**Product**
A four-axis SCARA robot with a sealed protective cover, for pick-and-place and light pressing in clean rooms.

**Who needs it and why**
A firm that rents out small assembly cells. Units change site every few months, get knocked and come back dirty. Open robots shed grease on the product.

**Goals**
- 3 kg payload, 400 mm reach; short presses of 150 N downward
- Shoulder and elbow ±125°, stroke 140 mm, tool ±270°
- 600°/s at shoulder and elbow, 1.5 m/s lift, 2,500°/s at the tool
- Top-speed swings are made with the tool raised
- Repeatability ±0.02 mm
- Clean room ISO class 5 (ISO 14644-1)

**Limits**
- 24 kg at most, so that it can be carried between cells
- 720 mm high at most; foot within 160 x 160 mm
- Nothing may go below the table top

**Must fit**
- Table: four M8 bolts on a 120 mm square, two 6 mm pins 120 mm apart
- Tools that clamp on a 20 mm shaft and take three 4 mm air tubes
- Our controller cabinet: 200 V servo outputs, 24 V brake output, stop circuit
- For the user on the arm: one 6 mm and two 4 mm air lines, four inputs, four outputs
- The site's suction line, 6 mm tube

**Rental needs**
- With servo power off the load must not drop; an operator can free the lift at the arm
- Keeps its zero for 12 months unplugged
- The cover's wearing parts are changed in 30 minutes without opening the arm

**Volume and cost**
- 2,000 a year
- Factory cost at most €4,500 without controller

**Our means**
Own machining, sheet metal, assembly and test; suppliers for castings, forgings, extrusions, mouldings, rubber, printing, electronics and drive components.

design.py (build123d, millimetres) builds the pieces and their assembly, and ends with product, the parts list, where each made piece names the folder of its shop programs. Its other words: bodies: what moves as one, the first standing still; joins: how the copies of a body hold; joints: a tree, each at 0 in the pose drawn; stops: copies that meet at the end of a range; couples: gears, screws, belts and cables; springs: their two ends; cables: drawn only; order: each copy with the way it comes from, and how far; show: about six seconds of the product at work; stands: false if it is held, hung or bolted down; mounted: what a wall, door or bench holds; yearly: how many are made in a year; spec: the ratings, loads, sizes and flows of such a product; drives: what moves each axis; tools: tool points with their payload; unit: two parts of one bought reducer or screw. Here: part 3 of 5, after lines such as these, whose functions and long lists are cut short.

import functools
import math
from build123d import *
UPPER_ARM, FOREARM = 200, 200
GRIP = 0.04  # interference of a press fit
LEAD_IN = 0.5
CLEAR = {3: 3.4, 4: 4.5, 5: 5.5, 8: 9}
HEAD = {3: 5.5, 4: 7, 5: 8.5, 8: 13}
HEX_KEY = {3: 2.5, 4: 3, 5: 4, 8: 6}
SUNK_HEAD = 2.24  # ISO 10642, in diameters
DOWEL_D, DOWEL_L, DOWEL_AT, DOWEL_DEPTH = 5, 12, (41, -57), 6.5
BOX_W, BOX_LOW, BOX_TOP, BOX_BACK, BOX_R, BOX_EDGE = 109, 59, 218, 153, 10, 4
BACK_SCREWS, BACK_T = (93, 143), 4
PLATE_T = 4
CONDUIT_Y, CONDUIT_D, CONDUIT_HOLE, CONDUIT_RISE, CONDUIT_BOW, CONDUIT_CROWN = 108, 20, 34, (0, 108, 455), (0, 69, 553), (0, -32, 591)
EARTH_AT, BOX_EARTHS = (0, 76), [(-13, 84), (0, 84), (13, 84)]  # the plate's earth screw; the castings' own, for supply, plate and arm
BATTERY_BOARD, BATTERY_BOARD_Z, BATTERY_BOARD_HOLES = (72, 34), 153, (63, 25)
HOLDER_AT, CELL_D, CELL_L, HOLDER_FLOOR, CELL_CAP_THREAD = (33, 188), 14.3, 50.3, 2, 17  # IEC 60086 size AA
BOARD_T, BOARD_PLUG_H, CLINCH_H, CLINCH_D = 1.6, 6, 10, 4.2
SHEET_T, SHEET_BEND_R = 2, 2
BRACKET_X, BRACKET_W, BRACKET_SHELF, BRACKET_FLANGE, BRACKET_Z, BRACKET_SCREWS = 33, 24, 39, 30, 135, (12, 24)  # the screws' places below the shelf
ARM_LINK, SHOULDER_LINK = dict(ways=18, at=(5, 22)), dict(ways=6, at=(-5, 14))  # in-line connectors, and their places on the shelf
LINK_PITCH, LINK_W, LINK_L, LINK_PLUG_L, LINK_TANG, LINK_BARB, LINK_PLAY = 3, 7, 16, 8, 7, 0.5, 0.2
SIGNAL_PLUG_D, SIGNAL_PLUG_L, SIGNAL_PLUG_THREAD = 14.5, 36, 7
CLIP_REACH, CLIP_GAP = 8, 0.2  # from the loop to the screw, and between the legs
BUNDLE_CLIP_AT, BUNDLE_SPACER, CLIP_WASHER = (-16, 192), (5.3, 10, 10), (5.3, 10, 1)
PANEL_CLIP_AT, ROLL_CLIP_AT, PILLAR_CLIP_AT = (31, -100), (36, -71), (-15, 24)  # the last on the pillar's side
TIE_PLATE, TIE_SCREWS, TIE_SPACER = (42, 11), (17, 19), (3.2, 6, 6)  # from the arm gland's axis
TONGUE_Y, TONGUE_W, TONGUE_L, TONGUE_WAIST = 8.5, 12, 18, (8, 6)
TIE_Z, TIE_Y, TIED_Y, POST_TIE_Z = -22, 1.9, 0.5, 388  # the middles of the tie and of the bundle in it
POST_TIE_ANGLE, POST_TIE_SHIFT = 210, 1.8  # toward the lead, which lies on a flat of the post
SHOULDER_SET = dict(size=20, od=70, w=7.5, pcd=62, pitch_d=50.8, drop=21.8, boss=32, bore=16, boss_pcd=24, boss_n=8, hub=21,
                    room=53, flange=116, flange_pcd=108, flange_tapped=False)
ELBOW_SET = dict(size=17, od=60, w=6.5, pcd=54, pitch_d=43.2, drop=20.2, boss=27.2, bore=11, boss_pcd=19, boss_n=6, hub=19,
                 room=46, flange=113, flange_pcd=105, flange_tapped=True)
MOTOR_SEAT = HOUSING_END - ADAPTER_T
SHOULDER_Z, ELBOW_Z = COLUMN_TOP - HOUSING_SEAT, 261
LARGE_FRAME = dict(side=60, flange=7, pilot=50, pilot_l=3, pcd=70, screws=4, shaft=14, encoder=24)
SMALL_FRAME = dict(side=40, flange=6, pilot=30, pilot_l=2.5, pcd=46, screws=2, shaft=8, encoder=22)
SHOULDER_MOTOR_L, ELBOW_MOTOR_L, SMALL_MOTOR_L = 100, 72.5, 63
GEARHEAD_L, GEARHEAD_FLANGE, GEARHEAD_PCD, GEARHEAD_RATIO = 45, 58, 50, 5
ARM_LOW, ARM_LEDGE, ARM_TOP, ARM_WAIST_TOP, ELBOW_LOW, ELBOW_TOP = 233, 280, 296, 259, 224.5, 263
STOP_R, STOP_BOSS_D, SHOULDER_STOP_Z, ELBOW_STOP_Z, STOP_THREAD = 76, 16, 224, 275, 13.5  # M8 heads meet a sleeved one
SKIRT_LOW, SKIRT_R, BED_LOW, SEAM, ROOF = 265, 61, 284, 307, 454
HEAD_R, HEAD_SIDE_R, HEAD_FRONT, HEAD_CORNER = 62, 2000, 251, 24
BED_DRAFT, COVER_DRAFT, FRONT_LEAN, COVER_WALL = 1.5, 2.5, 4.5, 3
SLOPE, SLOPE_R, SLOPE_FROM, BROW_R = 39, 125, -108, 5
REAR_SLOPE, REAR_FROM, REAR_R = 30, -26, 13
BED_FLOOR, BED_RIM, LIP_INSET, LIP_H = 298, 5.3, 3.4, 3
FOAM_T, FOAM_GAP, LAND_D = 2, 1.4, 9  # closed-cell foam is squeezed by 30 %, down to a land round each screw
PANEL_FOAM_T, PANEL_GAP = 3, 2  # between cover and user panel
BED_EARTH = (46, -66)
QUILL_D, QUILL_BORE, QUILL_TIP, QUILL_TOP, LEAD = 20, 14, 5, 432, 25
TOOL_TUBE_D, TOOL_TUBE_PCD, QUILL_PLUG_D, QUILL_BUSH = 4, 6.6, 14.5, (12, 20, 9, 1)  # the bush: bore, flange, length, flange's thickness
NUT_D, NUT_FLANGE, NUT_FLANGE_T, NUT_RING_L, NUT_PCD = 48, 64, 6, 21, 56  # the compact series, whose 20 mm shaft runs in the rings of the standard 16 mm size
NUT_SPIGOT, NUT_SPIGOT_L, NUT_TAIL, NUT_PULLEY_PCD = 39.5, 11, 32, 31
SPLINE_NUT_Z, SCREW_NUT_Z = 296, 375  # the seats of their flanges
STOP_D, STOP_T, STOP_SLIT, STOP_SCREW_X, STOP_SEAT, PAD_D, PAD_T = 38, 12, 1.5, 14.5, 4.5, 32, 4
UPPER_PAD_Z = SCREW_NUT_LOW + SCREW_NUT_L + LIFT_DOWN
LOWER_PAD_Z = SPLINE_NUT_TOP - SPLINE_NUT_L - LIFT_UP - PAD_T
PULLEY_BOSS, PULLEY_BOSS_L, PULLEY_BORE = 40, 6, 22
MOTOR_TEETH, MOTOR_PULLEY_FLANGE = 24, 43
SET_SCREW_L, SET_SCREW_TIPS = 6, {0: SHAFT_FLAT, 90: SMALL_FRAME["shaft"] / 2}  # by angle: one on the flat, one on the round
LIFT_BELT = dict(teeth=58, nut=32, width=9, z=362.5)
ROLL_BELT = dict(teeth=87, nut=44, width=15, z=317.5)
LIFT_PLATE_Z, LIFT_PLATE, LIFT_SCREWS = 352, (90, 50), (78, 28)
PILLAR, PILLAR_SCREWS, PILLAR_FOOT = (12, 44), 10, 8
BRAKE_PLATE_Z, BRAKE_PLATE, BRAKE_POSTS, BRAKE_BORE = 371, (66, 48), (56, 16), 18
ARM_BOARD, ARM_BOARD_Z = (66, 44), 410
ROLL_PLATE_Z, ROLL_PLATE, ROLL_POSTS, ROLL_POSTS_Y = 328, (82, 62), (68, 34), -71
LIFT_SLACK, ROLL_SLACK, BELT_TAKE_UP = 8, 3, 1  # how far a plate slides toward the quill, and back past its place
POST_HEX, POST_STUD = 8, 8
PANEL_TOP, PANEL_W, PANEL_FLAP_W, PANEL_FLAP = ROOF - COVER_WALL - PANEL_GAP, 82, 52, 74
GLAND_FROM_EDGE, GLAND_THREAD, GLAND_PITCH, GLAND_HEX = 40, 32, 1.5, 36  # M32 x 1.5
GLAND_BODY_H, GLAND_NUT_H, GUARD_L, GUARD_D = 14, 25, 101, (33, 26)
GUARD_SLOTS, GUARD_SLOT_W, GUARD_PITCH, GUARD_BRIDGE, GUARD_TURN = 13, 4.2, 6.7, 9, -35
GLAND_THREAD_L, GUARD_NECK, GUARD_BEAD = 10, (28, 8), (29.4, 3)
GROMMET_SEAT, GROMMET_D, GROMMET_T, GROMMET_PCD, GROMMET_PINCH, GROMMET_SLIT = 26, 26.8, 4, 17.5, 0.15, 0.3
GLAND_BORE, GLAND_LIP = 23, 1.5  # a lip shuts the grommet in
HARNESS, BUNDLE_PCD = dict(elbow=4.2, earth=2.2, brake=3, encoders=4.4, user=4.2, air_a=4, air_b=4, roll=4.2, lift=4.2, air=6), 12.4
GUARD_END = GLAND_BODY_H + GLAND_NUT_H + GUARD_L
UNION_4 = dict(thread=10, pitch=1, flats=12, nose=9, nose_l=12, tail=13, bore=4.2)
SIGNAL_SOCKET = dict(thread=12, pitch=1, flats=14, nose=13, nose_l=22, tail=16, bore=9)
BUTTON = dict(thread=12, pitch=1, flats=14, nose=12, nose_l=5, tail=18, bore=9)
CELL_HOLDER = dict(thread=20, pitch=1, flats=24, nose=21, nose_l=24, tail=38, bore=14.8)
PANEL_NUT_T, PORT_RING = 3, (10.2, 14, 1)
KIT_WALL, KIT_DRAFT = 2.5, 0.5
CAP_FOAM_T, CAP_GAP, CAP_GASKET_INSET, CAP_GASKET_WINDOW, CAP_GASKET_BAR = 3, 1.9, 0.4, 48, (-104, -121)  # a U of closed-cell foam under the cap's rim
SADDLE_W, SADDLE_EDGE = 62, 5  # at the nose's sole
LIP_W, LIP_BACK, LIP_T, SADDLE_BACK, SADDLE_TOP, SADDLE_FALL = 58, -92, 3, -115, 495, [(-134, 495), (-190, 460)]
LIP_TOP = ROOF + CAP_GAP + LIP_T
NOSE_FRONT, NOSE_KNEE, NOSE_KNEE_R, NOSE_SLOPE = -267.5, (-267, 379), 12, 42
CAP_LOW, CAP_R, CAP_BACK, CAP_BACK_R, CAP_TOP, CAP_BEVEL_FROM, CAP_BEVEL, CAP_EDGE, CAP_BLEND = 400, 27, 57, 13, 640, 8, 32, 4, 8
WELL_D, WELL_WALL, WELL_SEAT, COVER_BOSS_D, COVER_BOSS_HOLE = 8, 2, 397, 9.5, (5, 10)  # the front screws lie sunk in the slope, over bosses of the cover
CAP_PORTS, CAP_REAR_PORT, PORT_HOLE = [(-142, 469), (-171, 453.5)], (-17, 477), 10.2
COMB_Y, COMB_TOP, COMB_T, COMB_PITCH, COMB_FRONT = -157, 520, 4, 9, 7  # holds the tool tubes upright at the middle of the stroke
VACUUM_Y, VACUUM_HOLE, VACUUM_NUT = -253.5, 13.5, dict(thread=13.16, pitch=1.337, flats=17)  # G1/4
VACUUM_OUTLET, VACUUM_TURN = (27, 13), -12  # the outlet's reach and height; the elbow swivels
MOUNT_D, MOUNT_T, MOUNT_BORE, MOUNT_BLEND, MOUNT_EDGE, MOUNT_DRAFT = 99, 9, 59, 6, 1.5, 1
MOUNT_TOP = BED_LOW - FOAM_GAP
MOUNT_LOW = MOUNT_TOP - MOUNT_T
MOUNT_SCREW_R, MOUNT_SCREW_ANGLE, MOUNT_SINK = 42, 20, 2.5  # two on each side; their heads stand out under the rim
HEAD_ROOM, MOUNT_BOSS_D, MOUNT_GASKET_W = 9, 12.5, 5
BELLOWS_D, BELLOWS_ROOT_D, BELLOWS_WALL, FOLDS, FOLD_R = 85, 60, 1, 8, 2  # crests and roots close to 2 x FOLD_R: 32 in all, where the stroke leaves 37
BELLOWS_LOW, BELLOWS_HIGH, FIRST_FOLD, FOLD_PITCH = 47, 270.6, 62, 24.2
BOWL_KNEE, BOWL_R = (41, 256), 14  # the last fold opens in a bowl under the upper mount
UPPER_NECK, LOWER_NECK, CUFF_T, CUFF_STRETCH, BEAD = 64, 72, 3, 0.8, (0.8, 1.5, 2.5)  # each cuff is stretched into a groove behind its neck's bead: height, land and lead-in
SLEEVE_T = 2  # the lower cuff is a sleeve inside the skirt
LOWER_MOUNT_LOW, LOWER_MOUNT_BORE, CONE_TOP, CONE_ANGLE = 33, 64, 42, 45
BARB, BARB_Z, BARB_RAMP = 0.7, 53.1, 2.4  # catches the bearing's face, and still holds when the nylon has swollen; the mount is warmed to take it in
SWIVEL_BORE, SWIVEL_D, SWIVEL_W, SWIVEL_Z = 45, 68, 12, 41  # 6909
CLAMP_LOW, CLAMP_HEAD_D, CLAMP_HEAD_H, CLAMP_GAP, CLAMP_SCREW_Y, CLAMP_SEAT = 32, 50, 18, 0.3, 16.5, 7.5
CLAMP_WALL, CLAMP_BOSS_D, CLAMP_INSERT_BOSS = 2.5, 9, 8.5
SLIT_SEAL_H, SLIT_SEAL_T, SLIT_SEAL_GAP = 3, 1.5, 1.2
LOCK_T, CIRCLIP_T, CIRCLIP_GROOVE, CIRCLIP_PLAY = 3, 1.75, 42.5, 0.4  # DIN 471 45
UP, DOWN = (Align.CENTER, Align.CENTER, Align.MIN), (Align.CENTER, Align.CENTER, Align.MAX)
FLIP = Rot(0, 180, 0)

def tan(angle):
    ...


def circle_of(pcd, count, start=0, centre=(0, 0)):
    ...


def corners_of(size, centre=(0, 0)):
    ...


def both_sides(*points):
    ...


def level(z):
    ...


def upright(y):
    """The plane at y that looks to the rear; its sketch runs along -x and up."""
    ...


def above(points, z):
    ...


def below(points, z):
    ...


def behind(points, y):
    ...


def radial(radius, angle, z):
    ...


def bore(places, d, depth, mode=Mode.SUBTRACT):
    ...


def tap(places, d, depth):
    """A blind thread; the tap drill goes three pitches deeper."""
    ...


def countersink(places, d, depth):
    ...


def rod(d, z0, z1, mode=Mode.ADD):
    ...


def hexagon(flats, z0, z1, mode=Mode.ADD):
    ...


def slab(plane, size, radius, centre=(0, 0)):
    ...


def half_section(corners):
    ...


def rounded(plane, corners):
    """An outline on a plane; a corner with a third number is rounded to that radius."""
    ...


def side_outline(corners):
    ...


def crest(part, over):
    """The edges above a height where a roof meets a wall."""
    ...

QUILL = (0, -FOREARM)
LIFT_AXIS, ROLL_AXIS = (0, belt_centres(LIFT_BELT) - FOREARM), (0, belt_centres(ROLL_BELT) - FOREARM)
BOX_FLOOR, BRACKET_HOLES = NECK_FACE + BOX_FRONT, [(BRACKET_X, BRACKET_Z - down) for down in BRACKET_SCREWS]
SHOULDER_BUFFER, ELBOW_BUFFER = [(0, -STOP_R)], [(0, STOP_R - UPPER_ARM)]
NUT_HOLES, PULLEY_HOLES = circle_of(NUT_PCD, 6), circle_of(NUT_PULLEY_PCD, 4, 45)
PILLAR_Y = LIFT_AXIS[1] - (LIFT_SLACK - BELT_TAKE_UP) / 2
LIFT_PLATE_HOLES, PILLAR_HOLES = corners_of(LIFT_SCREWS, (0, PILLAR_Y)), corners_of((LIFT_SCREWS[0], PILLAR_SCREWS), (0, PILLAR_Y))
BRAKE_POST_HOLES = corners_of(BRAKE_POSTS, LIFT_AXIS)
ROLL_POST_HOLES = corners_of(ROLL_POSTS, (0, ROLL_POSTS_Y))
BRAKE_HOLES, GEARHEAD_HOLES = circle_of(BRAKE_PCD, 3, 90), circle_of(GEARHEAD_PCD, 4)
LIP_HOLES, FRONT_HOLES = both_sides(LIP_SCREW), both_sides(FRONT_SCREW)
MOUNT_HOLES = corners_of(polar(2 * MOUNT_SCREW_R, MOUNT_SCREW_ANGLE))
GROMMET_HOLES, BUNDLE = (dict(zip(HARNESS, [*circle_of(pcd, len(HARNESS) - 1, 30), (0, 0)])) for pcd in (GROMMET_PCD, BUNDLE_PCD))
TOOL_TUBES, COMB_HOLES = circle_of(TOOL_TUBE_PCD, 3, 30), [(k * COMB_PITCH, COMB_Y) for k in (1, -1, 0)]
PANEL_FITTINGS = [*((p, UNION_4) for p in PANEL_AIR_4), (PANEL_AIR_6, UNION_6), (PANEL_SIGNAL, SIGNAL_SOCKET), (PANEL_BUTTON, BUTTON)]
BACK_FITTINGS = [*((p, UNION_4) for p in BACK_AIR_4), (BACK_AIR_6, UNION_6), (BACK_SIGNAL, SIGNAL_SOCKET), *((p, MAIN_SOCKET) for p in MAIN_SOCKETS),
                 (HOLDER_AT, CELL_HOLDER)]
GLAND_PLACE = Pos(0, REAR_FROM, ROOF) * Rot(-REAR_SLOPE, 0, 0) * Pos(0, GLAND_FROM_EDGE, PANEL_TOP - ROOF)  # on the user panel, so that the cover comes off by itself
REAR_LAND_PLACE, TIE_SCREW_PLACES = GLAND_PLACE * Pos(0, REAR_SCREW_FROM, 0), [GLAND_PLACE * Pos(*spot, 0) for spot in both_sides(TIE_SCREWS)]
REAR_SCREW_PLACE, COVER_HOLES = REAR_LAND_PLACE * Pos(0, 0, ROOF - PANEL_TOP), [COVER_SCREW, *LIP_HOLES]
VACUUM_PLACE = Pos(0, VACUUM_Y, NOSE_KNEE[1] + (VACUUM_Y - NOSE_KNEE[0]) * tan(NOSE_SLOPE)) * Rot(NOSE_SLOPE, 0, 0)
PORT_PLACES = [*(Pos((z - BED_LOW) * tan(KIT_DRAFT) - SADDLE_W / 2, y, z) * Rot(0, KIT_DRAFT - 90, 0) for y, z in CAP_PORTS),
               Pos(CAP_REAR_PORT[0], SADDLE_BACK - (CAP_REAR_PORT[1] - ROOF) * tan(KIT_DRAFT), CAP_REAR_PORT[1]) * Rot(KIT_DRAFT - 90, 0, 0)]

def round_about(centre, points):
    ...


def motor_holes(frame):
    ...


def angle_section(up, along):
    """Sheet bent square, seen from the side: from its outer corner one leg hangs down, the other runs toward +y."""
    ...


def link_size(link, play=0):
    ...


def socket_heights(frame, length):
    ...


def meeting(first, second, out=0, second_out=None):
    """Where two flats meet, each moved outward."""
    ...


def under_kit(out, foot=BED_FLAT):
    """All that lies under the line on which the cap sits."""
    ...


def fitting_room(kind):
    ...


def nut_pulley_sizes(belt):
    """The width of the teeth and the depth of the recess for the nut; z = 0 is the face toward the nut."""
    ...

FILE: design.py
# ---------------------------------------------------------------- plates

def motor_plate(z, size, axis, screws, slack):
    extrude(slab(level(z), size, 5, axis), amount=PLATE_T)
    bore(above([axis], z + PLATE_T), SMALL_FRAME["pilot"] + 0.2, PLATE_T)
    with BuildSketch(level(z)) as slots:  # the plate is drawn back with a force gauge to tension the belt
        with Locations(*round_about((0, (slack - BELT_TAKE_UP) / 2), screws)):
            SlotCenterToCenter(slack + BELT_TAKE_UP, CLEAR[4], rotation=90)
    extrude(slots.sketch, amount=PLATE_T, mode=Mode.SUBTRACT)


def make_lift_plate():
    with BuildPart() as plate:
        motor_plate(LIFT_PLATE_Z, LIFT_PLATE, LIFT_AXIS, LIFT_PLATE_HOLES, LIFT_SLACK)
        bore(below(round_about(LIFT_AXIS, motor_holes(SMALL_FRAME)) + BRAKE_POST_HOLES, LIFT_PLATE_Z), 4, PLATE_T)
    return plate.part


PILLAR_H = LIFT_PLATE_Z - BED_FLOOR
PILLAR_TOP_HOLES, PILLAR_FOOT_HOLES = circle_of(LIFT_SCREWS[1], 2, 90), circle_of(PILLAR_SCREWS, 2, 90)
PILLAR_CLIP_HOLE = Pos(PILLAR[0] / 2, *PILLAR_CLIP_AT) * Rot(0, 90, 0)


def make_lift_pillar():
    with BuildPart() as pillar:  # two of them carry the lift's plate, and lead the heat of motor and brake into the bed
        Box(*PILLAR, PILLAR_H, align=UP)
        bore(above(PILLAR_FOOT_HOLES, PILLAR_H), 8, PILLAR_H - PILLAR_FOOT)
        bore(above(PILLAR_FOOT_HOLES, PILLAR_FOOT), CLEAR[4], PILLAR_FOOT)
        tap(above(PILLAR_TOP_HOLES, PILLAR_H), 4, 10)
        bore([PILLAR_CLIP_HOLE], 4, PILLAR[0])
    return pillar.part


def make_roll_plate():
    with BuildPart() as plate:
        motor_plate(ROLL_PLATE_Z, ROLL_PLATE, ROLL_AXIS, ROLL_POST_HOLES, ROLL_SLACK)
        bore(below([*round_about(ROLL_AXIS, GEARHEAD_HOLES), ROLL_CLIP_AT], ROLL_PLATE_Z), 4, PLATE_T)
    return plate.part


def make_brake_plate():
    with BuildPart() as plate:
        extrude(slab(level(BRAKE_PLATE_Z), BRAKE_PLATE, 5, LIFT_AXIS), amount=PLATE_T)
        bore(below([LIFT_AXIS], BRAKE_PLATE_Z), BRAKE_BORE, PLATE_T)
        bore(below(BRAKE_POST_HOLES, BRAKE_PLATE_Z), CLEAR[4], PLATE_T)
        bore(below(round_about(LIFT_AXIS, BRAKE_HOLES), BRAKE_PLATE_Z), 3, PLATE_T)
    return plate.part


PANEL_BEND_R = REAR_R - COVER_WALL - PANEL_GAP - PLATE_T
PANEL_BEND_Y = REAR_FROM - REAR_R * tan(REAR_SLOPE / 2)
PANEL_FLAP_RUN = PANEL_FLAP - REAR_R * tan(REAR_SLOPE / 2)  # from the end of the bend


def panel_sheet(radius, thickness):
    """Deck, bend and flap; the radius is that inside the bend."""
    low, flap = ROOF - REAR_R + radius, Plane(Pos(0, PANEL_BEND_Y, ROOF - REAR_R) * Rot(-REAR_SLOPE, 0, 0) * Pos(0, 0, radius))
    with BuildPart() as sheet:
        with BuildSketch(level(low)) as deck:
            with Locations((0, SLOPE_FROM)):
                Rectangle(PANEL_W, PANEL_BEND_Y - SLOPE_FROM, align=(Align.CENTER, Align.MIN))
            fillet(deck.vertices().group_by(Axis.Y)[0], 5)
        extrude(amount=thickness)
        with BuildSketch(upright(PANEL_BEND_Y)):
            with Locations((0, low + thickness / 2)):
                Rectangle(PANEL_W, thickness)
        revolve(axis=Axis((0, PANEL_BEND_Y, ROOF - REAR_R), (-1, 0, 0)), revolution_arc=REAR_SLOPE)
        with BuildSketch(flap):
            Polygon(*panel_flap_outline(), align=None)
        extrude(amount=thickness)
    return sheet.part


def panel_flap_outline():
    side = [(PANEL_W / 2, 0), (PANEL_W / 2, 16), (PANEL_FLAP_W / 2, PANEL_FLAP_RUN)]
    return side + [(-x, y) for x, y in side[::-1]]


def make_user_panel():
    with BuildPart() as panel:
        add(panel_sheet(PANEL_BEND_R, PLATE_T))
        for spot, kind in PANEL_FITTINGS:
            bore(above([spot], PANEL_TOP), kind["thread"] + 0.3, PLATE_T)
        countersink(above(ROLL_POST_HOLES, PANEL_TOP), 4, PLATE_T)
        bore([*above(COVER_HOLES + both_sides(PANEL_CLIP_AT), PANEL_TOP), REAR_LAND_PLACE], 4, PLATE_T)
        bore([GLAND_PLACE], GLAND_THREAD + 0.3, PLATE_T)
        bore(TIE_SCREW_PLACES, 3, PLATE_T)
    return panel.part


DECK_WINDOWS = [*((spot, round(fitting_room(kind) - 1)) for spot, kind in PANEL_FITTINGS), *((spot, LAND_D) for spot in COVER_HOLES), *((spot, LAND_D - 1.2) for spot in ROLL_POST_HOLES),
                *((spot, 4) for spot in both_sides(PANEL_CLIP_AT))]
GLAND_WINDOW = GLAND_HEX + 4


def make_panel_gasket():
    with BuildPart() as gasket:  # shuts the covers' openings round the fittings and the gland; 130 N squeeze it
        add(panel_sheet(PANEL_BEND_R + PLATE_T, PANEL_FOAM_T))
        for spot, d in DECK_WINDOWS:
            bore(below([spot], PANEL_TOP), d, PANEL_FOAM_T)
        bore([GLAND_PLACE * Pos(0, 0, PANEL_FOAM_T)], GLAND_WINDOW, PANEL_FOAM_T)
        with BuildSketch(Plane(REAR_LAND_PLACE)):
            SlotCenterPoint((0, LAND_D), (0, 0), LAND_D)
        extrude(amount=PANEL_FOAM_T, mode=Mode.SUBTRACT)
    return gasket.part


TIE_PLATE_TOP = -PLATE_T - TIE_SPACER[2]
TIE_BAR = TIE_SCREWS[1] - TONGUE_Y  # the line of the bar's screws, from the tongue's face


def make_tie_plate():
    with BuildPart() as plate:  # a bar behind the arm's gland, with a tongue beside the lines; the tie lies in its waist
        extrude(angle_section(TONGUE_L, TIE_BAR), amount=TONGUE_W / 2, both=True)
        extrude(slab(level(0), TIE_PLATE, 2, (0, TIE_BAR + 1)), amount=-SHEET_T)
        with Locations(*above(both_sides((TONGUE_W / 2, 0)), TIE_Z - TIE_PLATE_TOP)):
            Box(TONGUE_W - TONGUE_WAIST[0], 2 * SHEET_T, TONGUE_WAIST[1], mode=Mode.SUBTRACT)
        bore(above(both_sides((TIE_SCREWS[0], TIE_BAR)), 0), CLEAR[3], SHEET_T)
    return plate.part

def make_arm_board():
    with BuildPart() as board:
        extrude(slab(Plane.XY, ARM_BOARD, 2), amount=BOARD_T)
        bore(above(corners_of(BRAKE_POSTS), BOARD_T), 4.3, BOARD_T)
    return board.part


# ---------------------------------------------------------------- cover kit

NOSE_FLAT, NOSE_FRONT_FLAT, SADDLE_BACK_FLAT = (90 + NOSE_SLOPE, NOSE_KNEE), (180 - KIT_DRAFT, (NOSE_FRONT, BED_LOW)), (KIT_DRAFT, (SADDLE_BACK, ROOF))
RIM_FLAT, SOLE_FLAT = (180 - KIT_DRAFT, (-HEAD_FRONT, SEAM)), (270, (0, BED_LOW))


def saddle_flanks(wall):
    for side in (1, -1):
        split(bisect_by=Plane((side * (SADDLE_W / 2 - wall), 0, BED_LOW), z_dir=(side, 0, tan(KIT_DRAFT))), keep=Keep.BOTTOM)


def saddle_line(wall):
    top, drop = (90, (0, SADDLE_TOP)), (150, SADDLE_FALL[1])
    fall = (math.degrees(math.atan2(SADDLE_FALL[1][1] - SADDLE_FALL[0][1], SADDLE_FALL[1][0] - SADDLE_FALL[0][0])) + 270, SADDLE_FALL[0])
    return [meeting(SADDLE_BACK_FLAT, SOLE_FLAT, -wall, wall), (*meeting(SADDLE_BACK_FLAT, top, -wall), 6 - wall), (*meeting(top, fall, -wall), 20 - wall), (*meeting(fall, drop, -wall), 30 - wall),
            (*meeting(drop, NOSE_FLAT, -wall), 30 + wall), (*meeting(NOSE_FLAT, NOSE_FRONT_FLAT, -wall), NOSE_KNEE_R - wall), meeting(NOSE_FRONT_FLAT, SOLE_FLAT, -wall, wall)]


def saddle(wall):
    """Saddle and nose as a solid; with a wall, the room inside it."""
    with BuildPart() as body:
        extrude(side_outline(saddle_line(wall)), amount=SADDLE_W, both=True)
        saddle_flanks(wall)
        fillet([e for f in body.faces() if abs(f.normal_at().X) > 0.9 for e in f.edges() if e.center().Z > BED_LOW + 1], SADDLE_EDGE - wall)
    return body.part


def tower_plan(z, wall):
    inset = wall + (z - CAP_LOW) * tan(KIT_DRAFT)
    with BuildSketch(level(z)) as plan:
        with Locations(QUILL):
            Circle(CAP_R - inset)
            Rectangle(2 * (CAP_R - inset), CAP_BACK - inset, align=(Align.CENTER, Align.MIN))
        fillet(plan.vertices().group_by(Axis.Y)[-1], CAP_BACK_R - inset)
    return plan.sketch


def cap_tower(wall):
    top, bevel, rear = (90, (0, CAP_TOP)), (90 - CAP_BEVEL, (CAP_BEVEL_FROM - FOREARM, CAP_TOP)), (0, (SADDLE_BACK, 0))
    with BuildPart() as tower:
        extrude(tower_plan(CAP_LOW, wall), amount=CAP_TOP - CAP_LOW + 1, taper=KIT_DRAFT)
        extrude(side_outline([(NOSE_FRONT, CAP_LOW), (NOSE_FRONT, CAP_TOP - wall), (*meeting(top, bevel, -wall), 10 - wall), meeting(bevel, rear, -wall, 0), (SADDLE_BACK, CAP_LOW)]),
                amount=SADDLE_W, both=True, mode=Mode.INTERSECT)
        fillet(crest(tower.part, SADDLE_TOP), CAP_EDGE - wall)
    return tower.part


def cap_body(wall):
    with BuildPart() as body:  # the tower flows into the saddle all round
        add(saddle(wall))
        add(cap_tower(wall))
        fillet(body.edges(Select.NEW), CAP_BLEND + wall)
    return body.part


@functools.cache
def cap_outside():
    with BuildPart() as cap:
        add(cap_body(0))
        with BuildSketch(level(LIP_TOP)):
            with Locations((0, LIP_BACK)):
                RectangleRounded(LIP_W, LIP_BACK - SADDLE_BACK + 2 * SADDLE_EDGE, SADDLE_EDGE, align=(Align.CENTER, Align.MAX))
        extrude(amount=ROOF - LIP_TOP)
        with Locations(*above(FRONT_HOLES, WELL_SEAT)):
            Cone(WELL_D / 2, WELL_D / 2 + 0.3, 2 * WELL_D, align=UP, mode=Mode.SUBTRACT)
        bore(above(FRONT_HOLES, WELL_SEAT), CLEAR[4], KIT_WALL)
        bore(above(LIP_HOLES, LIP_TOP), CLEAR[4], LIP_TOP - ROOF)
    return cap.part


@functools.cache
def cap_room():
    """The room inside the cap and under its rim."""
    with BuildPart() as room:
        add(cap_body(KIT_WALL))
        with Locations(*above(FRONT_HOLES, WELL_SEAT - KIT_WALL)):
            Cone(WELL_D / 2 + WELL_WALL, WELL_D / 2 + WELL_WALL + 0.3, 2 * WELL_D, align=UP, mode=Mode.SUBTRACT)
        extrude(under_kit(CAP_GAP, RIM_FLAT), amount=SADDLE_W, both=True)
        with Locations(*above(LIP_HOLES, ROOF)):  # leaves the lands that stand on the cover
            Cylinder(LAND_D / 2, CAP_GAP, align=UP, mode=Mode.SUBTRACT)
    return room.part


def make_top_cap():
    with BuildPart() as cap:
        add(cap_outside())
        add(cap_room(), mode=Mode.SUBTRACT)
        bore(PORT_PLACES, PORT_HOLE, KIT_WALL + 0.1)
        bore([VACUUM_PLACE], VACUUM_HOLE, KIT_WALL + 0.1)
    return cap.part


def make_cap_gasket():
    with BuildPart() as gasket:  # a bar across the cover's roof, and two legs that run down to the mount's gasket
        extrude(under_kit(CAP_FOAM_T), amount=SADDLE_W, both=True)
        extrude(under_kit(0), amount=SADDLE_W, both=True, mode=Mode.SUBTRACT)
        saddle_flanks(CAP_GASKET_INSET)
        split(bisect_by=level(BED_LOW))
        split(bisect_by=upright(CAP_GASKET_BAR[0]), keep=Keep.BOTTOM)
        with Locations((0, CAP_GASKET_BAR[1], 0)):
            Box(CAP_GASKET_WINDOW, FOREARM, CAP_TOP, align=(Align.CENTER, Align.MAX, Align.MIN), mode=Mode.SUBTRACT)
    return gasket.part


def make_tube_comb():
    with BuildPart() as comb:  # wedged into the back of the tower, and glued
        extrude(tower_plan(COMB_TOP, KIT_WALL), amount=-COMB_T)
        split(bisect_by=upright(COMB_Y - COMB_FRONT))
        bore(above(COMB_HOLES, COMB_TOP), TOOL_TUBE_D + 0.2, COMB_T)
    return comb.part


def mount_outline(z, inset=0, boss_d=0):
    """A disc with a tongue under the nose; the room inside it leaves a boss round each screw."""
    tongue = -NOSE_FRONT - FOREARM - inset
    with BuildSketch(level(z)) as outline:
        RectangleRounded(SADDLE_W - 2 * inset, tongue, max(SADDLE_EDGE - inset, 2), align=(Align.CENTER, Align.MAX))
        Circle(MOUNT_D / 2 - inset)
        fillet([v for v in outline.vertices() if abs(math.hypot(v.X, v.Y) - MOUNT_D / 2 + inset) < 0.01 and v.Y < -1], MOUNT_BLEND + inset)
        if boss_d:
            with Locations(*MOUNT_HOLES):
                Circle(boss_d / 2, mode=Mode.SUBTRACT)
            fillet([v for v in outline.vertices() if abs(math.hypot(v.X, v.Y) - MOUNT_D / 2 + inset) < 0.01 and 1 < abs(v.Y) < MOUNT_D / 4], 1.5)
    return outline.sketch


def neck_line(d, cuff, way):
    """A neck for a cuff of the bellows, from the cuff's far face over the bead to the end of its lead-in."""
    (high, land, lead_in), r = BEAD, d / 2
    return [(r, cuff), (r + high, cuff), (r + high, cuff + way * land), (r - high / 2, cuff + way * (land + lead_in))]


UPPER_NECK_LINE = neck_line(UPPER_NECK, BELLOWS_HIGH - CUFF_T, -1)


@functools.cache
def mount_outside():
    with BuildPart() as mount:
        extrude(mount_outline(MOUNT_TOP), amount=-MOUNT_T, taper=MOUNT_DRAFT)
        fillet(mount.faces().sort_by(Axis.Z)[0].edges(), MOUNT_EDGE)
        revolve(half_section([(0, MOUNT_LOW), (UPPER_NECK / 2 + BEAD[0] + 0.08, MOUNT_LOW), *UPPER_NECK_LINE[2:], (0, UPPER_NECK_LINE[-1][1])]), axis=Axis.Z)
        with Locations(*above(MOUNT_HOLES, MOUNT_TOP)):
            Cylinder(LAND_D / 2, FOAM_GAP, align=UP)
        bore(below(MOUNT_HOLES, MOUNT_LOW), HEAD_ROOM, MOUNT_SINK)
    return mount.part


@functools.cache
def mount_room():
    """A tray, through which the bellows' air passes forward to the nose and back to the vent in the bed."""
    floor, end = MOUNT_LOW + KIT_WALL, UPPER_NECK_LINE[-1][1]
    with BuildPart() as room:
        extrude(mount_outline(MOUNT_TOP, KIT_WALL, MOUNT_BOSS_D), amount=floor - MOUNT_TOP)
        draft([face for face in room.faces() if abs(face.normal_at().Z) < 0.5], level(MOUNT_TOP), -MOUNT_DRAFT)
        with Locations((0, 0, end)):
            Cone(MOUNT_BORE / 2, MOUNT_BORE / 2 + (floor - end) * tan(MOUNT_DRAFT), floor - end, align=UP)
        bore(below(MOUNT_HOLES, MOUNT_LOW + MOUNT_SINK), CLEAR[5], MOUNT_T - MOUNT_SINK + FOAM_GAP, Mode.ADD)
    return room.part


def make_upper_mount():
    with BuildPart() as mount:
        add(mount_outside())
        add(mount_room(), mode=Mode.SUBTRACT)
        with BuildSketch(level(BELLOWS_HIGH)):  # the groove for the cuff
            Circle(UPPER_NECK / 2 + 2 * BEAD[0])
            Circle(UPPER_NECK / 2, mode=Mode.SUBTRACT)
        extrude(amount=-CUFF_T, mode=Mode.SUBTRACT)
    return mount.part


def make_mount_gasket():
    with BuildPart() as gasket:  # closed-cell nitrile: 150 N squeeze it
        extrude(mount_outline(MOUNT_TOP), amount=FOAM_T)
        extrude(mount_outline(MOUNT_TOP, MOUNT_GASKET_W, LAND_D + 7), amount=FOAM_T, mode=Mode.SUBTRACT)
        bore(below(MOUNT_HOLES, MOUNT_TOP), LAND_D, FOAM_T)
    return gasket.part


def fold_line(inset):
    """The bellows' folds from the first crest to the last root, on the outside or a wall further in."""
    depth = (BELLOWS_D - BELLOWS_ROOT_D) / 2 + 1
    shift = inset * math.hypot(depth, FOLD_PITCH / 2) / (FOLD_PITCH / 2)
    return [(BELLOWS_D / 2 + 1 - shift - depth * (k % 2), FIRST_FOLD + k * FOLD_PITCH / 2, FOLD_R - (BELLOWS_WALL - inset if k % 2 else inset)) for k in range(2 * FOLDS)]


def bellows_section(inside):
    """Half of the bellows' outside as a solid, or of the room in it."""
    inset = BELLOWS_WALL * inside
    folds, wall = fold_line(inset), BELLOWS_D / 2 - 1.2 * inset
    lower, upper = ((d - CUFF_STRETCH) / 2 for d in (LOWER_NECK, UPPER_NECK))

    def on_first_fold(r):
        return r, FIRST_FOLD + (folds[0][0] - r) * (folds[1][1] - folds[0][1]) / (folds[0][0] - folds[1][0])

    if inside:
        low = [(lower, BELLOWS_LOW), *neck_line(2 * lower, BELLOWS_LOW + CUFF_T, 1)[:-1], (lower, BELLOWS_LOW + CUFF_T + sum(BEAD)), (*on_first_fold(lower), 2)]
        high = [(wall - 0.3, BELLOWS_HIGH - CUFF_T, 1), (upper, BELLOWS_HIGH - CUFF_T), (upper, BELLOWS_HIGH), (upper + BEAD[0], BELLOWS_HIGH), (upper + BEAD[0], MOUNT_LOW)]
    else:
        low = [(wall, BELLOWS_LOW), (*on_first_fold(wall), 1)]
        high = [(wall + 0.3, BELLOWS_HIGH, 1), (upper + CUFF_T, BELLOWS_HIGH), (upper + CUFF_T, MOUNT_LOW)]
    return rounded(Plane.XZ, [(0, BELLOWS_LOW), *low, *folds[1:], (BOWL_KNEE[0] - inset, BOWL_KNEE[1] + inset / 2, BOWL_R - inset), *high, (0, MOUNT_LOW)])


def skirt_room():
    """Half of the room between the lower cuff's sleeve and the skirt."""
    sleeve, skirt = (LOWER_NECK - CUFF_STRETCH) / 2 + SLEEVE_T, BELLOWS_D / 2 - 1.2 * BELLOWS_WALL
    return rounded(Plane.XZ, [(sleeve, BELLOWS_LOW), (skirt, BELLOWS_LOW), (skirt - 0.2, FIRST_FOLD, 1), (sleeve + 0.2, FIRST_FOLD + 2.5, 0.5)])


def make_bellows():
    with BuildPart() as bellows:
        revolve(bellows_section(False), axis=Axis.Z)
        for room in (bellows_section(True), skirt_room()):
            revolve(room, axis=Axis.Z, mode=Mode.SUBTRACT)
    return bellows.part


SWIVEL_SEAT, LOWER_NECK_TOP = SWIVEL_D - GRIP, BARB_Z + BARB_RAMP + 1


def lower_mount_outline(stock=0):
    """A cone and a neck, with a trough between them; as moulded, the neck has no groove, and the bearing's seat has stock and no barb."""
    r, throat, rim, neck = SWIVEL_SEAT / 2, SWIVEL_SEAT / 2 - BARB, BELLOWS_D / 2, LOWER_NECK / 2 + BEAD[0]
    tip, bead = rim - (CONE_TOP - LOWER_MOUNT_LOW) * tan(CONE_ANGLE), neck_line(LOWER_NECK, BELLOWS_LOW + CUFF_T, 1)
    trough = [(rim - KIT_WALL, BELLOWS_LOW), (rim - KIT_WALL - 0.1, CONE_TOP + 0.4), (neck + 0.9, CONE_TOP - 2), (neck + 0.15, CONE_TOP - 2), (neck + 0.07, BELLOWS_LOW)]
    cuff = bead[2:] if stock else [(LOWER_NECK / 2, BELLOWS_LOW), *bead]
    seat = [(r - stock, LOWER_NECK_TOP), (r - stock - 0.15, CONE_TOP)] if stock else [(r + 0.3, LOWER_NECK_TOP), (throat, LOWER_NECK_TOP - BARB_RAMP), (throat, BARB_Z), (r, BARB_Z), (r, SWIVEL_Z)]
    return [(tip - 1, LOWER_MOUNT_LOW), (tip, LOWER_MOUNT_LOW), (rim, CONE_TOP), (rim - 0.05, BELLOWS_LOW), *trough, *cuff, (bead[-1][0] - 0.1, LOWER_NECK_TOP), *seat, (LOWER_MOUNT_BORE / 2, seat[-1][1])]


def make_lower_mount():
    with BuildPart() as mount:
        revolve(half_section(lower_mount_outline()), axis=Axis.Z)
    return mount.part


CLAMP_NECK, CIRCLIP_Z = SWIVEL_Z + SWIVEL_W, SWIVEL_Z - LOCK_T - CIRCLIP_T
CLAMP_TOP, SLIT_SEAL_Z = CLAMP_NECK + CLAMP_HEAD_H, SWIVEL_Z + SWIVEL_W / 3
CLAMP_SCREW_PLACE = Pos(CLAMP_SEAT, CLAMP_SCREW_Y, CLAMP_NECK + CLAMP_HEAD_H / 2) * Rot(0, 90, 0)
SLIT_SEAL_PLACE = Pos(-CLAMP_GAP / 2, (QUILL_D + SWIVEL_BORE) / 4, SLIT_SEAL_Z) * Rot(0, 90, 0)
SLIT_SEAL = (SLIT_SEAL_H, (SWIVEL_BORE - QUILL_D) / 2)
CLAMP_INSERT_PLACE = Pos(CLAMP_GAP / 2, -CLAMP_SCREW_Y, CLAMP_NECK + CLAMP_HEAD_H / 2) * Rot(0, -90, 0)


def clamp_slice(low, high, draft, mode):
    """The room between two heights, which narrows away from the slit."""
    reach, lean = CLAMP_HEAD_D, CLAMP_HEAD_D * tan(draft)
    extrude(rounded(Plane.XZ, [(0, low), (reach, low + lean), (reach, high - lean), (0, high)]), amount=reach, both=True, mode=mode)


@functools.cache
def clamp_outside(stock=0):
    """As moulded, the bearing's seat has stock."""
    shank, groove = SWIVEL_BORE / 2 + stock, CIRCLIP_GROOVE / 2
    with BuildPart() as bay:  # hollows the head between its two flanges, round the quill's seat and the screws' bosses
        clamp_slice(CLAMP_NECK + CLAMP_WALL, CLAMP_TOP - CLAMP_WALL, -KIT_DRAFT, Mode.ADD)
        split(bisect_by=Plane.YZ.offset(CLAMP_GAP / 2 + CLAMP_WALL))
        rod(QUILL_D + 2 * CLAMP_WALL, CLAMP_NECK, CLAMP_TOP, Mode.SUBTRACT)
        for place, length in ((CLAMP_SCREW_PLACE, CLAMP_SEAT), (CLAMP_INSERT_PLACE * FLIP * Pos(0, 0, CLAMP_INSERT_BOSS), CLAMP_INSERT_BOSS)):
            with Locations(place):
                Cone(CLAMP_BOSS_D / 2 + 0.15, CLAMP_BOSS_D / 2, length, align=DOWN, mode=Mode.SUBTRACT)
    with BuildPart() as half:
        revolve(half_section([(0, CLAMP_LOW), (shank, CLAMP_LOW, 1 + stock), (shank, CIRCLIP_Z - CIRCLIP_PLAY), (groove, CIRCLIP_Z - CIRCLIP_PLAY), (groove, CIRCLIP_Z + CIRCLIP_T), (shank, CIRCLIP_Z + CIRCLIP_T),
                              (shank, CLAMP_NECK), (CLAMP_HEAD_D / 2, CLAMP_NECK), (CLAMP_HEAD_D / 2, CLAMP_TOP, 1), (0, CLAMP_TOP)]), axis=Axis.Z)
        clamp_slice(CLAMP_LOW, CLAMP_TOP, KIT_DRAFT, Mode.INTERSECT)
        split(bisect_by=Plane.YZ.offset(CLAMP_GAP / 2))
        add(bay.part, mode=Mode.SUBTRACT)
    return half.part


@functools.cache
def clamp_room():
    """The quill's seat and the screws' holes, and two pockets from the slit that leave the shank a shell with ribs."""
    pockets = [(CLAMP_LOW + CLAMP_WALL, SLIT_SEAL_Z - SLIT_SEAL_H / 2), (SLIT_SEAL_Z + SLIT_SEAL_H / 2, CLAMP_NECK)]
    with BuildPart() as room:
        for low, high in pockets:
            clamp_slice(low, high, KIT_DRAFT, Mode.ADD)
        rod(CIRCLIP_GROOVE - 2 * CLAMP_WALL + 1, CLAMP_LOW, CLAMP_NECK, Mode.INTERSECT)
        rod(QUILL_D, CLAMP_LOW, CLAMP_TOP)
        bore([CLAMP_SCREW_PLACE], CLEAR[4], CLAMP_SEAT, Mode.ADD)
        bore([CLAMP_INSERT_PLACE], 5, CLAMP_INSERT_BOSS, Mode.ADD)
        with Locations(SLIT_SEAL_PLACE):
            Box(SLIT_SEAL_H + 0.4, SLIT_SEAL[1] + 2, SLIT_SEAL_GAP, align=UP)
    return room.part


def make_collar_clamp():
    with BuildPart() as half:
        add(clamp_outside())
        add(clamp_room(), mode=Mode.SUBTRACT)
    return half.part


def make_slit_seal():
    with BuildPart() as seal:  # shuts the slit between the collar's halves, from the quill to the bearing
        Box(*SLIT_SEAL, SLIT_SEAL_T, align=UP)
    return seal.part


def make_collar_lock():
    return make_washer(SWIVEL_BORE + 0.4, CLAMP_HEAD_D, LOCK_T)


def make_swivel_ring(outer):
    edge, track = (SWIVEL_D if outer else SWIVEL_BORE) / 2, (SWIVEL_D + SWIVEL_BORE) / 4 - 1.5 + 0.05 * outer
    with BuildPart() as ring:  # the balls are a ridge on the inner ring
        revolve(half_section([(edge, 0, 0.6), (track, 0), (track, 3), (track + 3, SWIVEL_W / 2), (track, SWIVEL_W - 3), (track, SWIVEL_W), (edge, SWIVEL_W, 0.6)]), axis=Axis.Z)
    return ring.part


def make_circlip():
    inner = CIRCLIP_GROOVE / 2
    with BuildPart() as clip:
        with BuildSketch():
            with Locations((0, 0.94)):
                Circle(inner + 3.76)
            with Locations(*both_sides((5.3, -inner - 2))):
                Rectangle(5, 9)
            Circle(inner + 6.7, mode=Mode.INTERSECT)
            Circle(inner, mode=Mode.SUBTRACT)
            Rectangle(5.6, 2 * inner, align=(Align.CENTER, Align.MAX), mode=Mode.SUBTRACT)
            with Locations(*both_sides((5.3, -inner - 3.6))):
                Circle(1.25, mode=Mode.SUBTRACT)
        extrude(amount=CIRCLIP_T)
    return clip.part


def make_vacuum_elbow():
    reach, height = VACUUM_OUTLET
    with BuildPart() as elbow:  # its outlet points along +y
        rod(VACUUM_NUT["thread"], -7, 0)
        rod(22, 0, 1.5)
        hexagon(17, 1.5, 6.5)
        rod(12, 6.5, height + 5.5)
        chamfer(elbow.edges().sort_by(Axis.Z)[-1], 2)
        with Locations(*behind([(0, height)], 0)):
            Cylinder(5, reach / 2, align=UP)
            Cylinder(4.3, reach, align=UP)
            Cylinder(3.1, reach, align=UP, mode=Mode.SUBTRACT)
        rod(7, -7, height + 3.3, Mode.SUBTRACT)
    return elbow.part


# ---------------------------------------------------------------- conduit ends, panel parts and fasteners

def guard_neck(mode):
    top = GLAND_BODY_H + GLAND_NUT_H
    rod(GUARD_NECK[0], top - GUARD_NECK[1], top + 0.01, mode)
    rod(GUARD_BEAD[0], top - GUARD_NECK[1], top - GUARD_NECK[1] + GUARD_BEAD[1], mode)


def make_gland():
    low, top, corners = -GLAND_THREAD_L, GLAND_BODY_H + GLAND_NUT_H, GLAND_HEX * 0.555
    with BuildPart() as gland:  # body and nut, whose collet grips the conduit, are one solid
        rod(GLAND_THREAD, low, GLAND_BODY_H)
        hexagon(GLAND_HEX, 0, GLAND_BODY_H - 2)
        hexagon(GLAND_HEX, GLAND_BODY_H, top)
        revolve(half_section([(0, low), (corners, low), (corners, top, 2), (0, top)]), axis=Axis.Z, mode=Mode.INTERSECT)
        rod(CONDUIT_D + 0.4, low, top, Mode.SUBTRACT)
        rod(GLAND_BORE, low, GLAND_BODY_H, Mode.SUBTRACT)
        rod(GROMMET_SEAT, low + GLAND_LIP, low + GLAND_LIP + GROMMET_T, Mode.SUBTRACT)
        guard_neck(Mode.SUBTRACT)
    return gland.part


def make_bend_guard():
    start = GLAND_BODY_H + GLAND_NUT_H
    with BuildPart() as guard:  # a lattice that bends every way: each pair of slots stands across the last
        with Locations((0, 0, start)):
            Cone(GUARD_D[0] / 2, GUARD_D[1] / 2, GUARD_L, align=UP)
        chamfer(guard.edges().sort_by(Axis.Z)[-1], 1)
        with Locations(*(Rot(0, 0, GUARD_TURN + 90 * k + half) * Pos(GUARD_BRIDGE / 2, 0, start + (k + 1) * GUARD_PITCH) for k in range(GUARD_SLOTS) for half in (0, 180))):
            Box(GUARD_D[0], GUARD_D[0] + 1, GUARD_SLOT_W, align=(Align.MIN, Align.CENTER, Align.MAX), mode=Mode.SUBTRACT)
        guard_neck(Mode.ADD)
        rod(CONDUIT_D + 0.4, 0, GUARD_END, Mode.SUBTRACT)
    return guard.part


def make_grommet():
    with BuildPart() as grommet:  # closes a gland and grips each line; the wires, which carry their plugs, go in through slits that the gland shuts
        rod(GROMMET_D, 0, GROMMET_T)
        for line, d in HARNESS.items():
            bore(above([GROMMET_HOLES[line]], GROMMET_T), d - GROMMET_PINCH, GROMMET_T)
            if not line.startswith("air"):
                x, y = GROMMET_HOLES[line]
                with Locations(Pos(x, y) * Rot(0, 0, math.degrees(math.atan2(y, x)))):
                    Box(GROMMET_D / 2, GROMMET_SLIT, GROMMET_T, align=(Align.MIN, Align.CENTER, Align.MIN), mode=Mode.SUBTRACT)
    return grommet.part


def clip_reach(clip):
    return clip["d"] / 2 + CLIP_REACH


def clip_legs(clip):
    return 2 * clip["t"] + CLIP_GAP


def make_clip(clip):
    r, t, end = clip["d"] / 2, clip["t"], clip_reach(clip)
    with BuildPart() as band:  # a P-clip; z = 0 is its seat, the screw stands on the origin and the cable runs along y
        with BuildSketch(Plane.XZ):
            with Locations((-end, r + t)):
                Circle(r + t)
            with Locations((-end, 0)):
                Rectangle(end + clip["w"] / 2, clip_legs(clip), align=(Align.MIN, Align.MIN))
            with Locations((-end, t)):
                Rectangle(2 * end, CLIP_GAP, align=(Align.MIN, Align.MIN), mode=Mode.SUBTRACT)
            with Locations((-end, r + t)):
                Circle(r, mode=Mode.SUBTRACT)
        extrude(amount=clip["w"] / 2, both=True)
        fillet(band.edges().filter_by(Axis.Z).group_by(Axis.X)[-1], 0.4 * clip["w"])
        rod(clip["hole"], 0, clip_legs(clip), Mode.SUBTRACT)
    return band.part


def make_cable_tie(tie):
    r = tie["d"] / 2
    with BuildPart() as strap:  # drawn tight and cut off, with its head on +y
        rod(2 * (r + tie["t"]), -tie["w"] / 2, tie["w"] / 2)
        with Locations((0, r, 0)):
            Box(tie["head"][0], tie["head"][2], tie["head"][1], align=(Align.CENTER, Align.MIN, Align.CENTER))
        rod(2 * r, -tie["w"], tie["w"], Mode.SUBTRACT)
    return strap.part


def link_tang(link, grip, mode):
    Box(*link_size(link, grip - 2), LINK_TANG, align=DOWN, mode=mode)


def make_link_socket(link):
    w, length = link_size(link)
    with BuildPart() as socket:  # z = 0 is its mouth; it snaps into the shelf from below
        Box(w, length, LINK_L, align=DOWN)
        with Locations((0, 0, -LINK_L / 2 - SHEET_T)):
            Box(w, length + 4, 1.5, align=DOWN)
        extrude(side_outline([(side * (length / 2 + out), z - LINK_L / 2) for side, barb in ((1, 1), (-1, -1)) for out, z in ((LINK_BARB + LINK_PLAY / 2, 0), (0, 3))[::barb]]), amount=w / 4, both=True)
        link_tang(link, 0, Mode.SUBTRACT)
    return socket.part


def make_link_plug(link):
    with BuildPart() as plug:
        Box(*link_size(link), LINK_PLUG_L, align=UP)
        link_tang(link, GRIP, Mode.ADD)
    return plug.part


def make_signal_plug():
    with BuildPart() as plug:  # z = 0 is the end of the socket's tail
        rod(SIGNAL_PLUG_D, SIGNAL_PLUG_THREAD, SIGNAL_PLUG_THREAD - SIGNAL_PLUG_L)
        chamfer(plug.edges().sort_by(Axis.Z)[0], 3)
        rod(SIGNAL_SOCKET["thread"], 0, SIGNAL_PLUG_THREAD, Mode.SUBTRACT)
    return plug.part


def bulkhead(kind):
    """What passes through a panel: a hexagon on z = 0, a nose before it and a threaded tail behind."""
    rod(kind["thread"], -kind["tail"], 0)
    hexagon(kind["flats"], 0, 3)
    rod(kind["nose"], 3, kind["nose_l"] - 2)


def make_air_union(kind):
    with BuildPart() as union:
        bulkhead(kind)
        rod(kind["bore"] + 2, kind["nose_l"] - 2, kind["nose_l"] - 1)
        rod(kind["nose"] - 0.5, kind["nose_l"] - 1, kind["nose_l"])  # release collar
        rod(kind["bore"], -kind["tail"], kind["nose_l"], Mode.SUBTRACT)
    return union.part


def make_socket(kind):
    with BuildPart() as socket:
        bulkhead(kind)
        rod(kind["nose"] - 2, kind["nose_l"] - 2, kind["nose_l"])
        rod(kind["bore"], kind["nose_l"] - 9, kind["nose_l"], Mode.SUBTRACT)
        with Locations(*above(circle_of(0.6 * kind["bore"], 8), kind["nose_l"] - 9)):
            Cylinder(0.5, 6, align=UP)
        with Locations((0, kind["bore"] / 2, kind["nose_l"] - 9)):  # the plug's key
            Box(1.2, 1.4, 8, align=UP)
    return socket.part


def make_button():
    with BuildPart() as button:
        bulkhead(BUTTON | dict(nose_l=BUTTON["nose_l"] + 1))
        rod(BUTTON["bore"], 3, BUTTON["nose_l"])
        with Locations(*above(both_sides((2.5, 0)), -BUTTON["tail"])):
            Box(0.5, 2.8, 5, align=DOWN)
    return button.part


def make_panel_nut(kind):
    with BuildPart() as nut:
        hexagon(kind["flats"], -PANEL_NUT_T, 0)
        rod(kind["thread"], -PANEL_NUT_T, 0, Mode.SUBTRACT)
    return nut.part


CELL_LOW, HOLDER_MOUTH = HOLDER_FLOOR - CELL_HOLDER["tail"], CELL_HOLDER["nose_l"] - 2


def make_cell_holder():
    with BuildPart() as holder:  # a closed tube: the cell is changed from outside; its contact spring isn't drawn
        bulkhead(CELL_HOLDER)
        rod(CELL_HOLDER["bore"], CELL_LOW, HOLDER_MOUTH, Mode.SUBTRACT)
        rod(CELL_CAP_THREAD, CELL_LOW + CELL_L - 1, HOLDER_MOUTH, Mode.SUBTRACT)
    return holder.part


def make_cell_cap():
    with BuildPart() as cap:
        rod(CELL_HOLDER["nose"], HOLDER_MOUTH, HOLDER_MOUTH + 4)
        chamfer(cap.edges().sort_by(Axis.Z)[-1], 1)
        rod(CELL_CAP_THREAD, CELL_LOW + CELL_L, HOLDER_MOUTH)
        with Locations((0, 0, HOLDER_MOUTH + 4)):  # for a coin
            Box(14, 2, 2, align=DOWN, mode=Mode.SUBTRACT)
    return cap.part


def make_cell():
    with BuildPart() as cell:
        rod(CELL_D, 0, CELL_L - 1.2)
        chamfer(cell.edges().filter_by(GeomType.CIRCLE), 0.4)
        rod(5.1, 0, CELL_L)
    return cell.part


def make_earth_lug():
    with BuildPart() as lug:
        rod(8, 0, 0.8)
        Box(12, 4, 0.8, align=(Align.MIN, Align.CENTER, Align.MIN))
        with Locations(Pos(9, 0, 2.2) * Rot(0, 90, 0)):
            Cylinder(2.1, 9, align=UP)
        rod(4.3, 0, 0.8, Mode.SUBTRACT)
    return lug.part


def make_post(length, stud=POST_STUD):
    with BuildPart() as post:
        hexagon(POST_HEX, 0, length)
        rod(4, -stud, 0)
        bore([Pos(0, 0, length)], 4, 12)
    return post.part


def make_washer(inside, outside, thickness):
    with BuildPart() as washer:
        rod(outside, 0, thickness)
        rod(inside, 0, thickness, Mode.SUBTRACT)
    return washer.part


def make_insert(d, length):
    with BuildPart() as insert:
        rod(d + 1, -length, 0)
        rod(d, -length, 0, Mode.SUBTRACT)
    return insert.part


def make_dowel(d):
    with BuildPart() as dowel:
        rod(d, 0, DOWEL_L)
        chamfer(dowel.edges().filter_by(GeomType.CIRCLE), LEAD_IN)
    return dowel.part


def make_screw(standard, d, length):
    r, tip, key = d / 2, 0.12 * d, HEX_KEY[d] * (1 if standard == "ISO4762" else 0.67 if standard == "ISO4026" else 0.82)
    head = {"ISO4762": [(HEAD[d] / 2, 0), (HEAD[d] / 2, d, 0.1 * d), (0, d)],
            "ISO7380": [(0.95 * d, 0), (0.95 * d, 0.08 * d), (0.86 * d, 0.22 * d), (0.65 * d, 0.42 * d), (0.39 * d, 0.55 * d), (0, 0.55 * d)],
            "ISO10642": [(SUNK_HEAD * r, 0), (0, 0)], "ISO4026": [(0, 0)]}[standard]
    top, neck = head[-1][1], (1 - SUNK_HEAD) * r * (standard == "ISO10642")
    with BuildPart() as screw:
        revolve(half_section([(0, -length), (r, -length, tip), (r, neck), *head]), axis=Axis.Z)
        hexagon(key, top - (0.55 if standard in ("ISO4762", "ISO4026") else 0.42) * d, top, Mode.SUBTRACT)
    return screw.part


# ---------------------------------------------------------------- where the pieces stand

HOME, FORE, HEAD_AXIS = Pos(0, 0, 0), Pos(0, -UPPER_ARM, 0), Pos(0, -UPPER_ARM - FOREARM, 0)
SHOULDER, ELBOW = Pos(0, 0, SHOULDER_Z), FORE * Pos(0, 0, ELBOW_Z) * FLIP
STACKS = [(SHOULDER, SHOULDER_SET), (ELBOW, ELBOW_SET)]
SHOULDER_MOTOR, ELBOW_ROTOR = (stack * Pos(0, 0, MOTOR_SEAT) for stack, _ in STACKS)
ELBOW_MOTOR = ELBOW_ROTOR * Rot(0, 0, 90)  # its sockets and the roll motor's look to the right, where a hand reaches them
LIFT_MOTOR = FORE * Pos(*LIFT_AXIS, LIFT_PLATE_Z) * Rot(0, 0, 180)
GEARHEAD = FORE * Pos(*ROLL_AXIS, ROLL_PLATE_Z + PLATE_T) * FLIP * Rot(0, 0, -90)
ROLL_MOTOR, GEARHEAD_SHAFT = GEARHEAD * Pos(0, 0, -GEARHEAD_L) * Rot(0, 0, 180), GEARHEAD * Rot(0, 0, 180 / MOTOR_TEETH)
MOTORS = [(SHOULDER_MOTOR, LARGE_FRAME, SHOULDER_MOTOR_L), (ELBOW_MOTOR, LARGE_FRAME, ELBOW_MOTOR_L),
          (LIFT_MOTOR, SMALL_FRAME, SMALL_MOTOR_L), (ROLL_MOTOR, SMALL_FRAME, SMALL_MOTOR_L)]
ENCODERS = [motor * Pos(0, 0, frame["encoder"] - length) for motor, frame, length in MOTORS]
POWER_PLUGS, ENCODER_PLUGS = ([motor * Pos(0, frame["side"] / 2, socket_heights(frame, length)[k]) for motor, frame, length in MOTORS] for k in (0, 1))
LIFT_DRIVER = LIFT_MOTOR * Pos(0, 0, LIFT_BELT["z"] - LIFT_PLATE_Z)
ROLL_DRIVER = GEARHEAD_SHAFT * Pos(0, 0, ROLL_PLATE_Z + PLATE_T - ROLL_BELT["z"])
SET_SCREWS = [LIFT_DRIVER * radial(tip + SET_SCREW_L, angle, 0) for angle, tip in SET_SCREW_TIPS.items()]
SPLINE_NUT, SCREW_NUT = HEAD_AXIS * Pos(0, 0, SPLINE_NUT_Z + NUT_FLANGE_T) * FLIP, HEAD_AXIS * Pos(0, 0, SCREW_NUT_Z)

ROLL_PULLEY, LIFT_PULLEY = (nut * Pos(0, 0, nut_pulley_sizes(belt)[1] - NUT_SPIGOT_L) * FLIP for nut, belt in ((SPLINE_NUT, ROLL_BELT), (SCREW_NUT, LIFT_BELT)))
BRAKE, BOARD_PLACE = FORE * Pos(*LIFT_AXIS, BRAKE_PLATE_Z + PLATE_T), FORE * Pos(*LIFT_AXIS, ARM_BOARD_Z)
STOPS = [HEAD_AXIS * Pos(0, 0, z) for z in (UPPER_PAD_Z + PAD_T, LOWER_PAD_Z - STOP_T)]
BUFFERS = below(SHOULDER_BUFFER, ARM_LOW) + above(ELBOW_BUFFER, ELBOW_STOP_Z)
CLAMP_HALVES = [HEAD_AXIS, HEAD_AXIS * Rot(0, 0, 180)]
GLANDS = [Pos(0, CONDUIT_Y, BOX_TOP + PLATE_T), FORE * GLAND_PLACE]
GROMMET_LOW = GLAND_LIP - GLAND_THREAD_L
GROMMETS = [GLANDS[0] * Pos(0, 0, GROMMET_LOW + GROMMET_T) * Rot(180, 0, 0), GLANDS[1] * Pos(0, 0, GROMMET_LOW)]  # the first is turned over, so that the bundle isn't twisted
TIE_PLATE_PLACE = GLANDS[1] * Pos(0, TONGUE_Y, TIE_PLATE_TOP)
BRACKET = Pos(BRACKET_X, BOX_FLOOR, BRACKET_Z)
ARM_LINK_PLACE, SHOULDER_LINK_PLACE = (BRACKET * Pos(*link["at"], LINK_L / 2) for link in (ARM_LINK, SHOULDER_LINK))
BUNDLE_CLIP_PLACE = behind([BUNDLE_CLIP_AT], BOX_FLOOR + BUNDLE_SPACER[2])[0] * Rot(0, 0, 180)
PILLARS = [FORE * place for place in above(both_sides((LIFT_SCREWS[0] / 2, PILLAR_Y)), BED_FLOOR)]
# the lift's power line on the roll plate and the right pillar, its encoder lead on the left pillar; under the user panel a pair of lines on each side
LEAD_CLIPS = [FORE * Pos(*ROLL_CLIP_AT, ROLL_PLATE_Z + PLATE_T) * Rot(0, 0, 180), PILLARS[0] * PILLAR_CLIP_HOLE, PILLARS[1] * PILLAR_CLIP_HOLE * Pos(0, 0, -PILLAR[0]) * FLIP * Rot(0, 0, 90)]
PAIR_CLIPS = [FORE * place * Rot(0, 0, turn) for place, turn in zip(below(both_sides(PANEL_CLIP_AT), PANEL_TOP - PLATE_T), (0, 180))]
POST_TIE_PLACE = FORE * Pos(*BRAKE_POST_HOLES[2], POST_TIE_Z) * Rot(0, 0, POST_TIE_ANGLE) * Pos(POST_TIE_SHIFT, 0) * Rot(0, 0, -90)
VACUUM_ELBOW = FORE * VACUUM_PLACE * Rot(0, 0, VACUUM_TURN)
BACK_FACE = BOX_BACK + BACK_T
ROLL_POST_L, PANEL_POST_L = ROLL_PLATE_Z - BED_FLOOR, PANEL_TOP - 2 * PLATE_T - ROLL_PLATE_Z
BRAKE_POST_L, BOARD_POST_L, SHORT_STUD, LONG_STUD = BRAKE_PLATE_Z - LIFT_PLATE_Z - PLATE_T, ARM_BOARD_Z - BRAKE_PLATE_Z - PLATE_T, PLATE_T + 1, POST_STUD + 2
END_WASHER, LOCK_WASHER, LUG_T = (4.3, 16, 1.2), (4.1, 7.6, 0.9), 0.8  # the lock washer's split isn't drawn


def inward(points, y):
    return [Pos(x, y, z) * Rot(90, 0, 0) for x, z in points]


BATTERY_PLACE, HOLDER_PLACE = inward([(0, BATTERY_BOARD_Z)], BACK_FACE - CLINCH_H) + behind([HOLDER_AT], BACK_FACE)
# on the connector plate, three in the cable box, and on the second arm's bed
LUGS = [inward([EARTH_AT], BOX_BACK)[0] * Rot(0, 0, 90), *(place * Rot(0, 0, -90) for place in behind(BOX_EARTHS, BOX_FLOOR)), FORE * Pos(*BED_EARTH, BED_FLOOR) * Rot(0, 0, 90)]
EARTH_SCREWS = [lug * Pos(0, 0, LUG_T + LOCK_WASHER[2]) for lug in LUGS]
BRAKE_HUB = BRAKE * Rot(0, 0, 180)
FITTINGS = [*((behind([spot], BACK_FACE)[0], kind, BACK_T) for spot, kind in BACK_FITTINGS),
            *((FORE * Pos(*spot, PANEL_TOP), kind, PLATE_T) for spot, kind in PANEL_FITTINGS), *((FORE * port * Pos(0, 0, PORT_RING[2]), UNION_4, KIT_WALL + PORT_RING[2]) for port in PORT_PLACES)]


def fittings(*kinds):
    return [place for place, kind, _ in FITTINGS if any(kind is k for k in kinds)]


def nuts_behind(*kinds):
    return [place * Pos(0, 0, -wall) for place, kind, wall in FITTINGS if any(kind is k for k in kinds)]


def pulley_screws(pulley, belt):
    return [pulley * place for place in above(PULLEY_HOLES, nut_pulley_sizes(belt)[0] + PULLEY_BOSS_L)]


if __name__ == "__main__":
    cap_screw, button_screw, sunk_screw, set_screw = (functools.cache(functools.partial(make_screw, kind)) for kind in ("ISO4762", "ISO7380", "ISO10642", "ISO4026"))
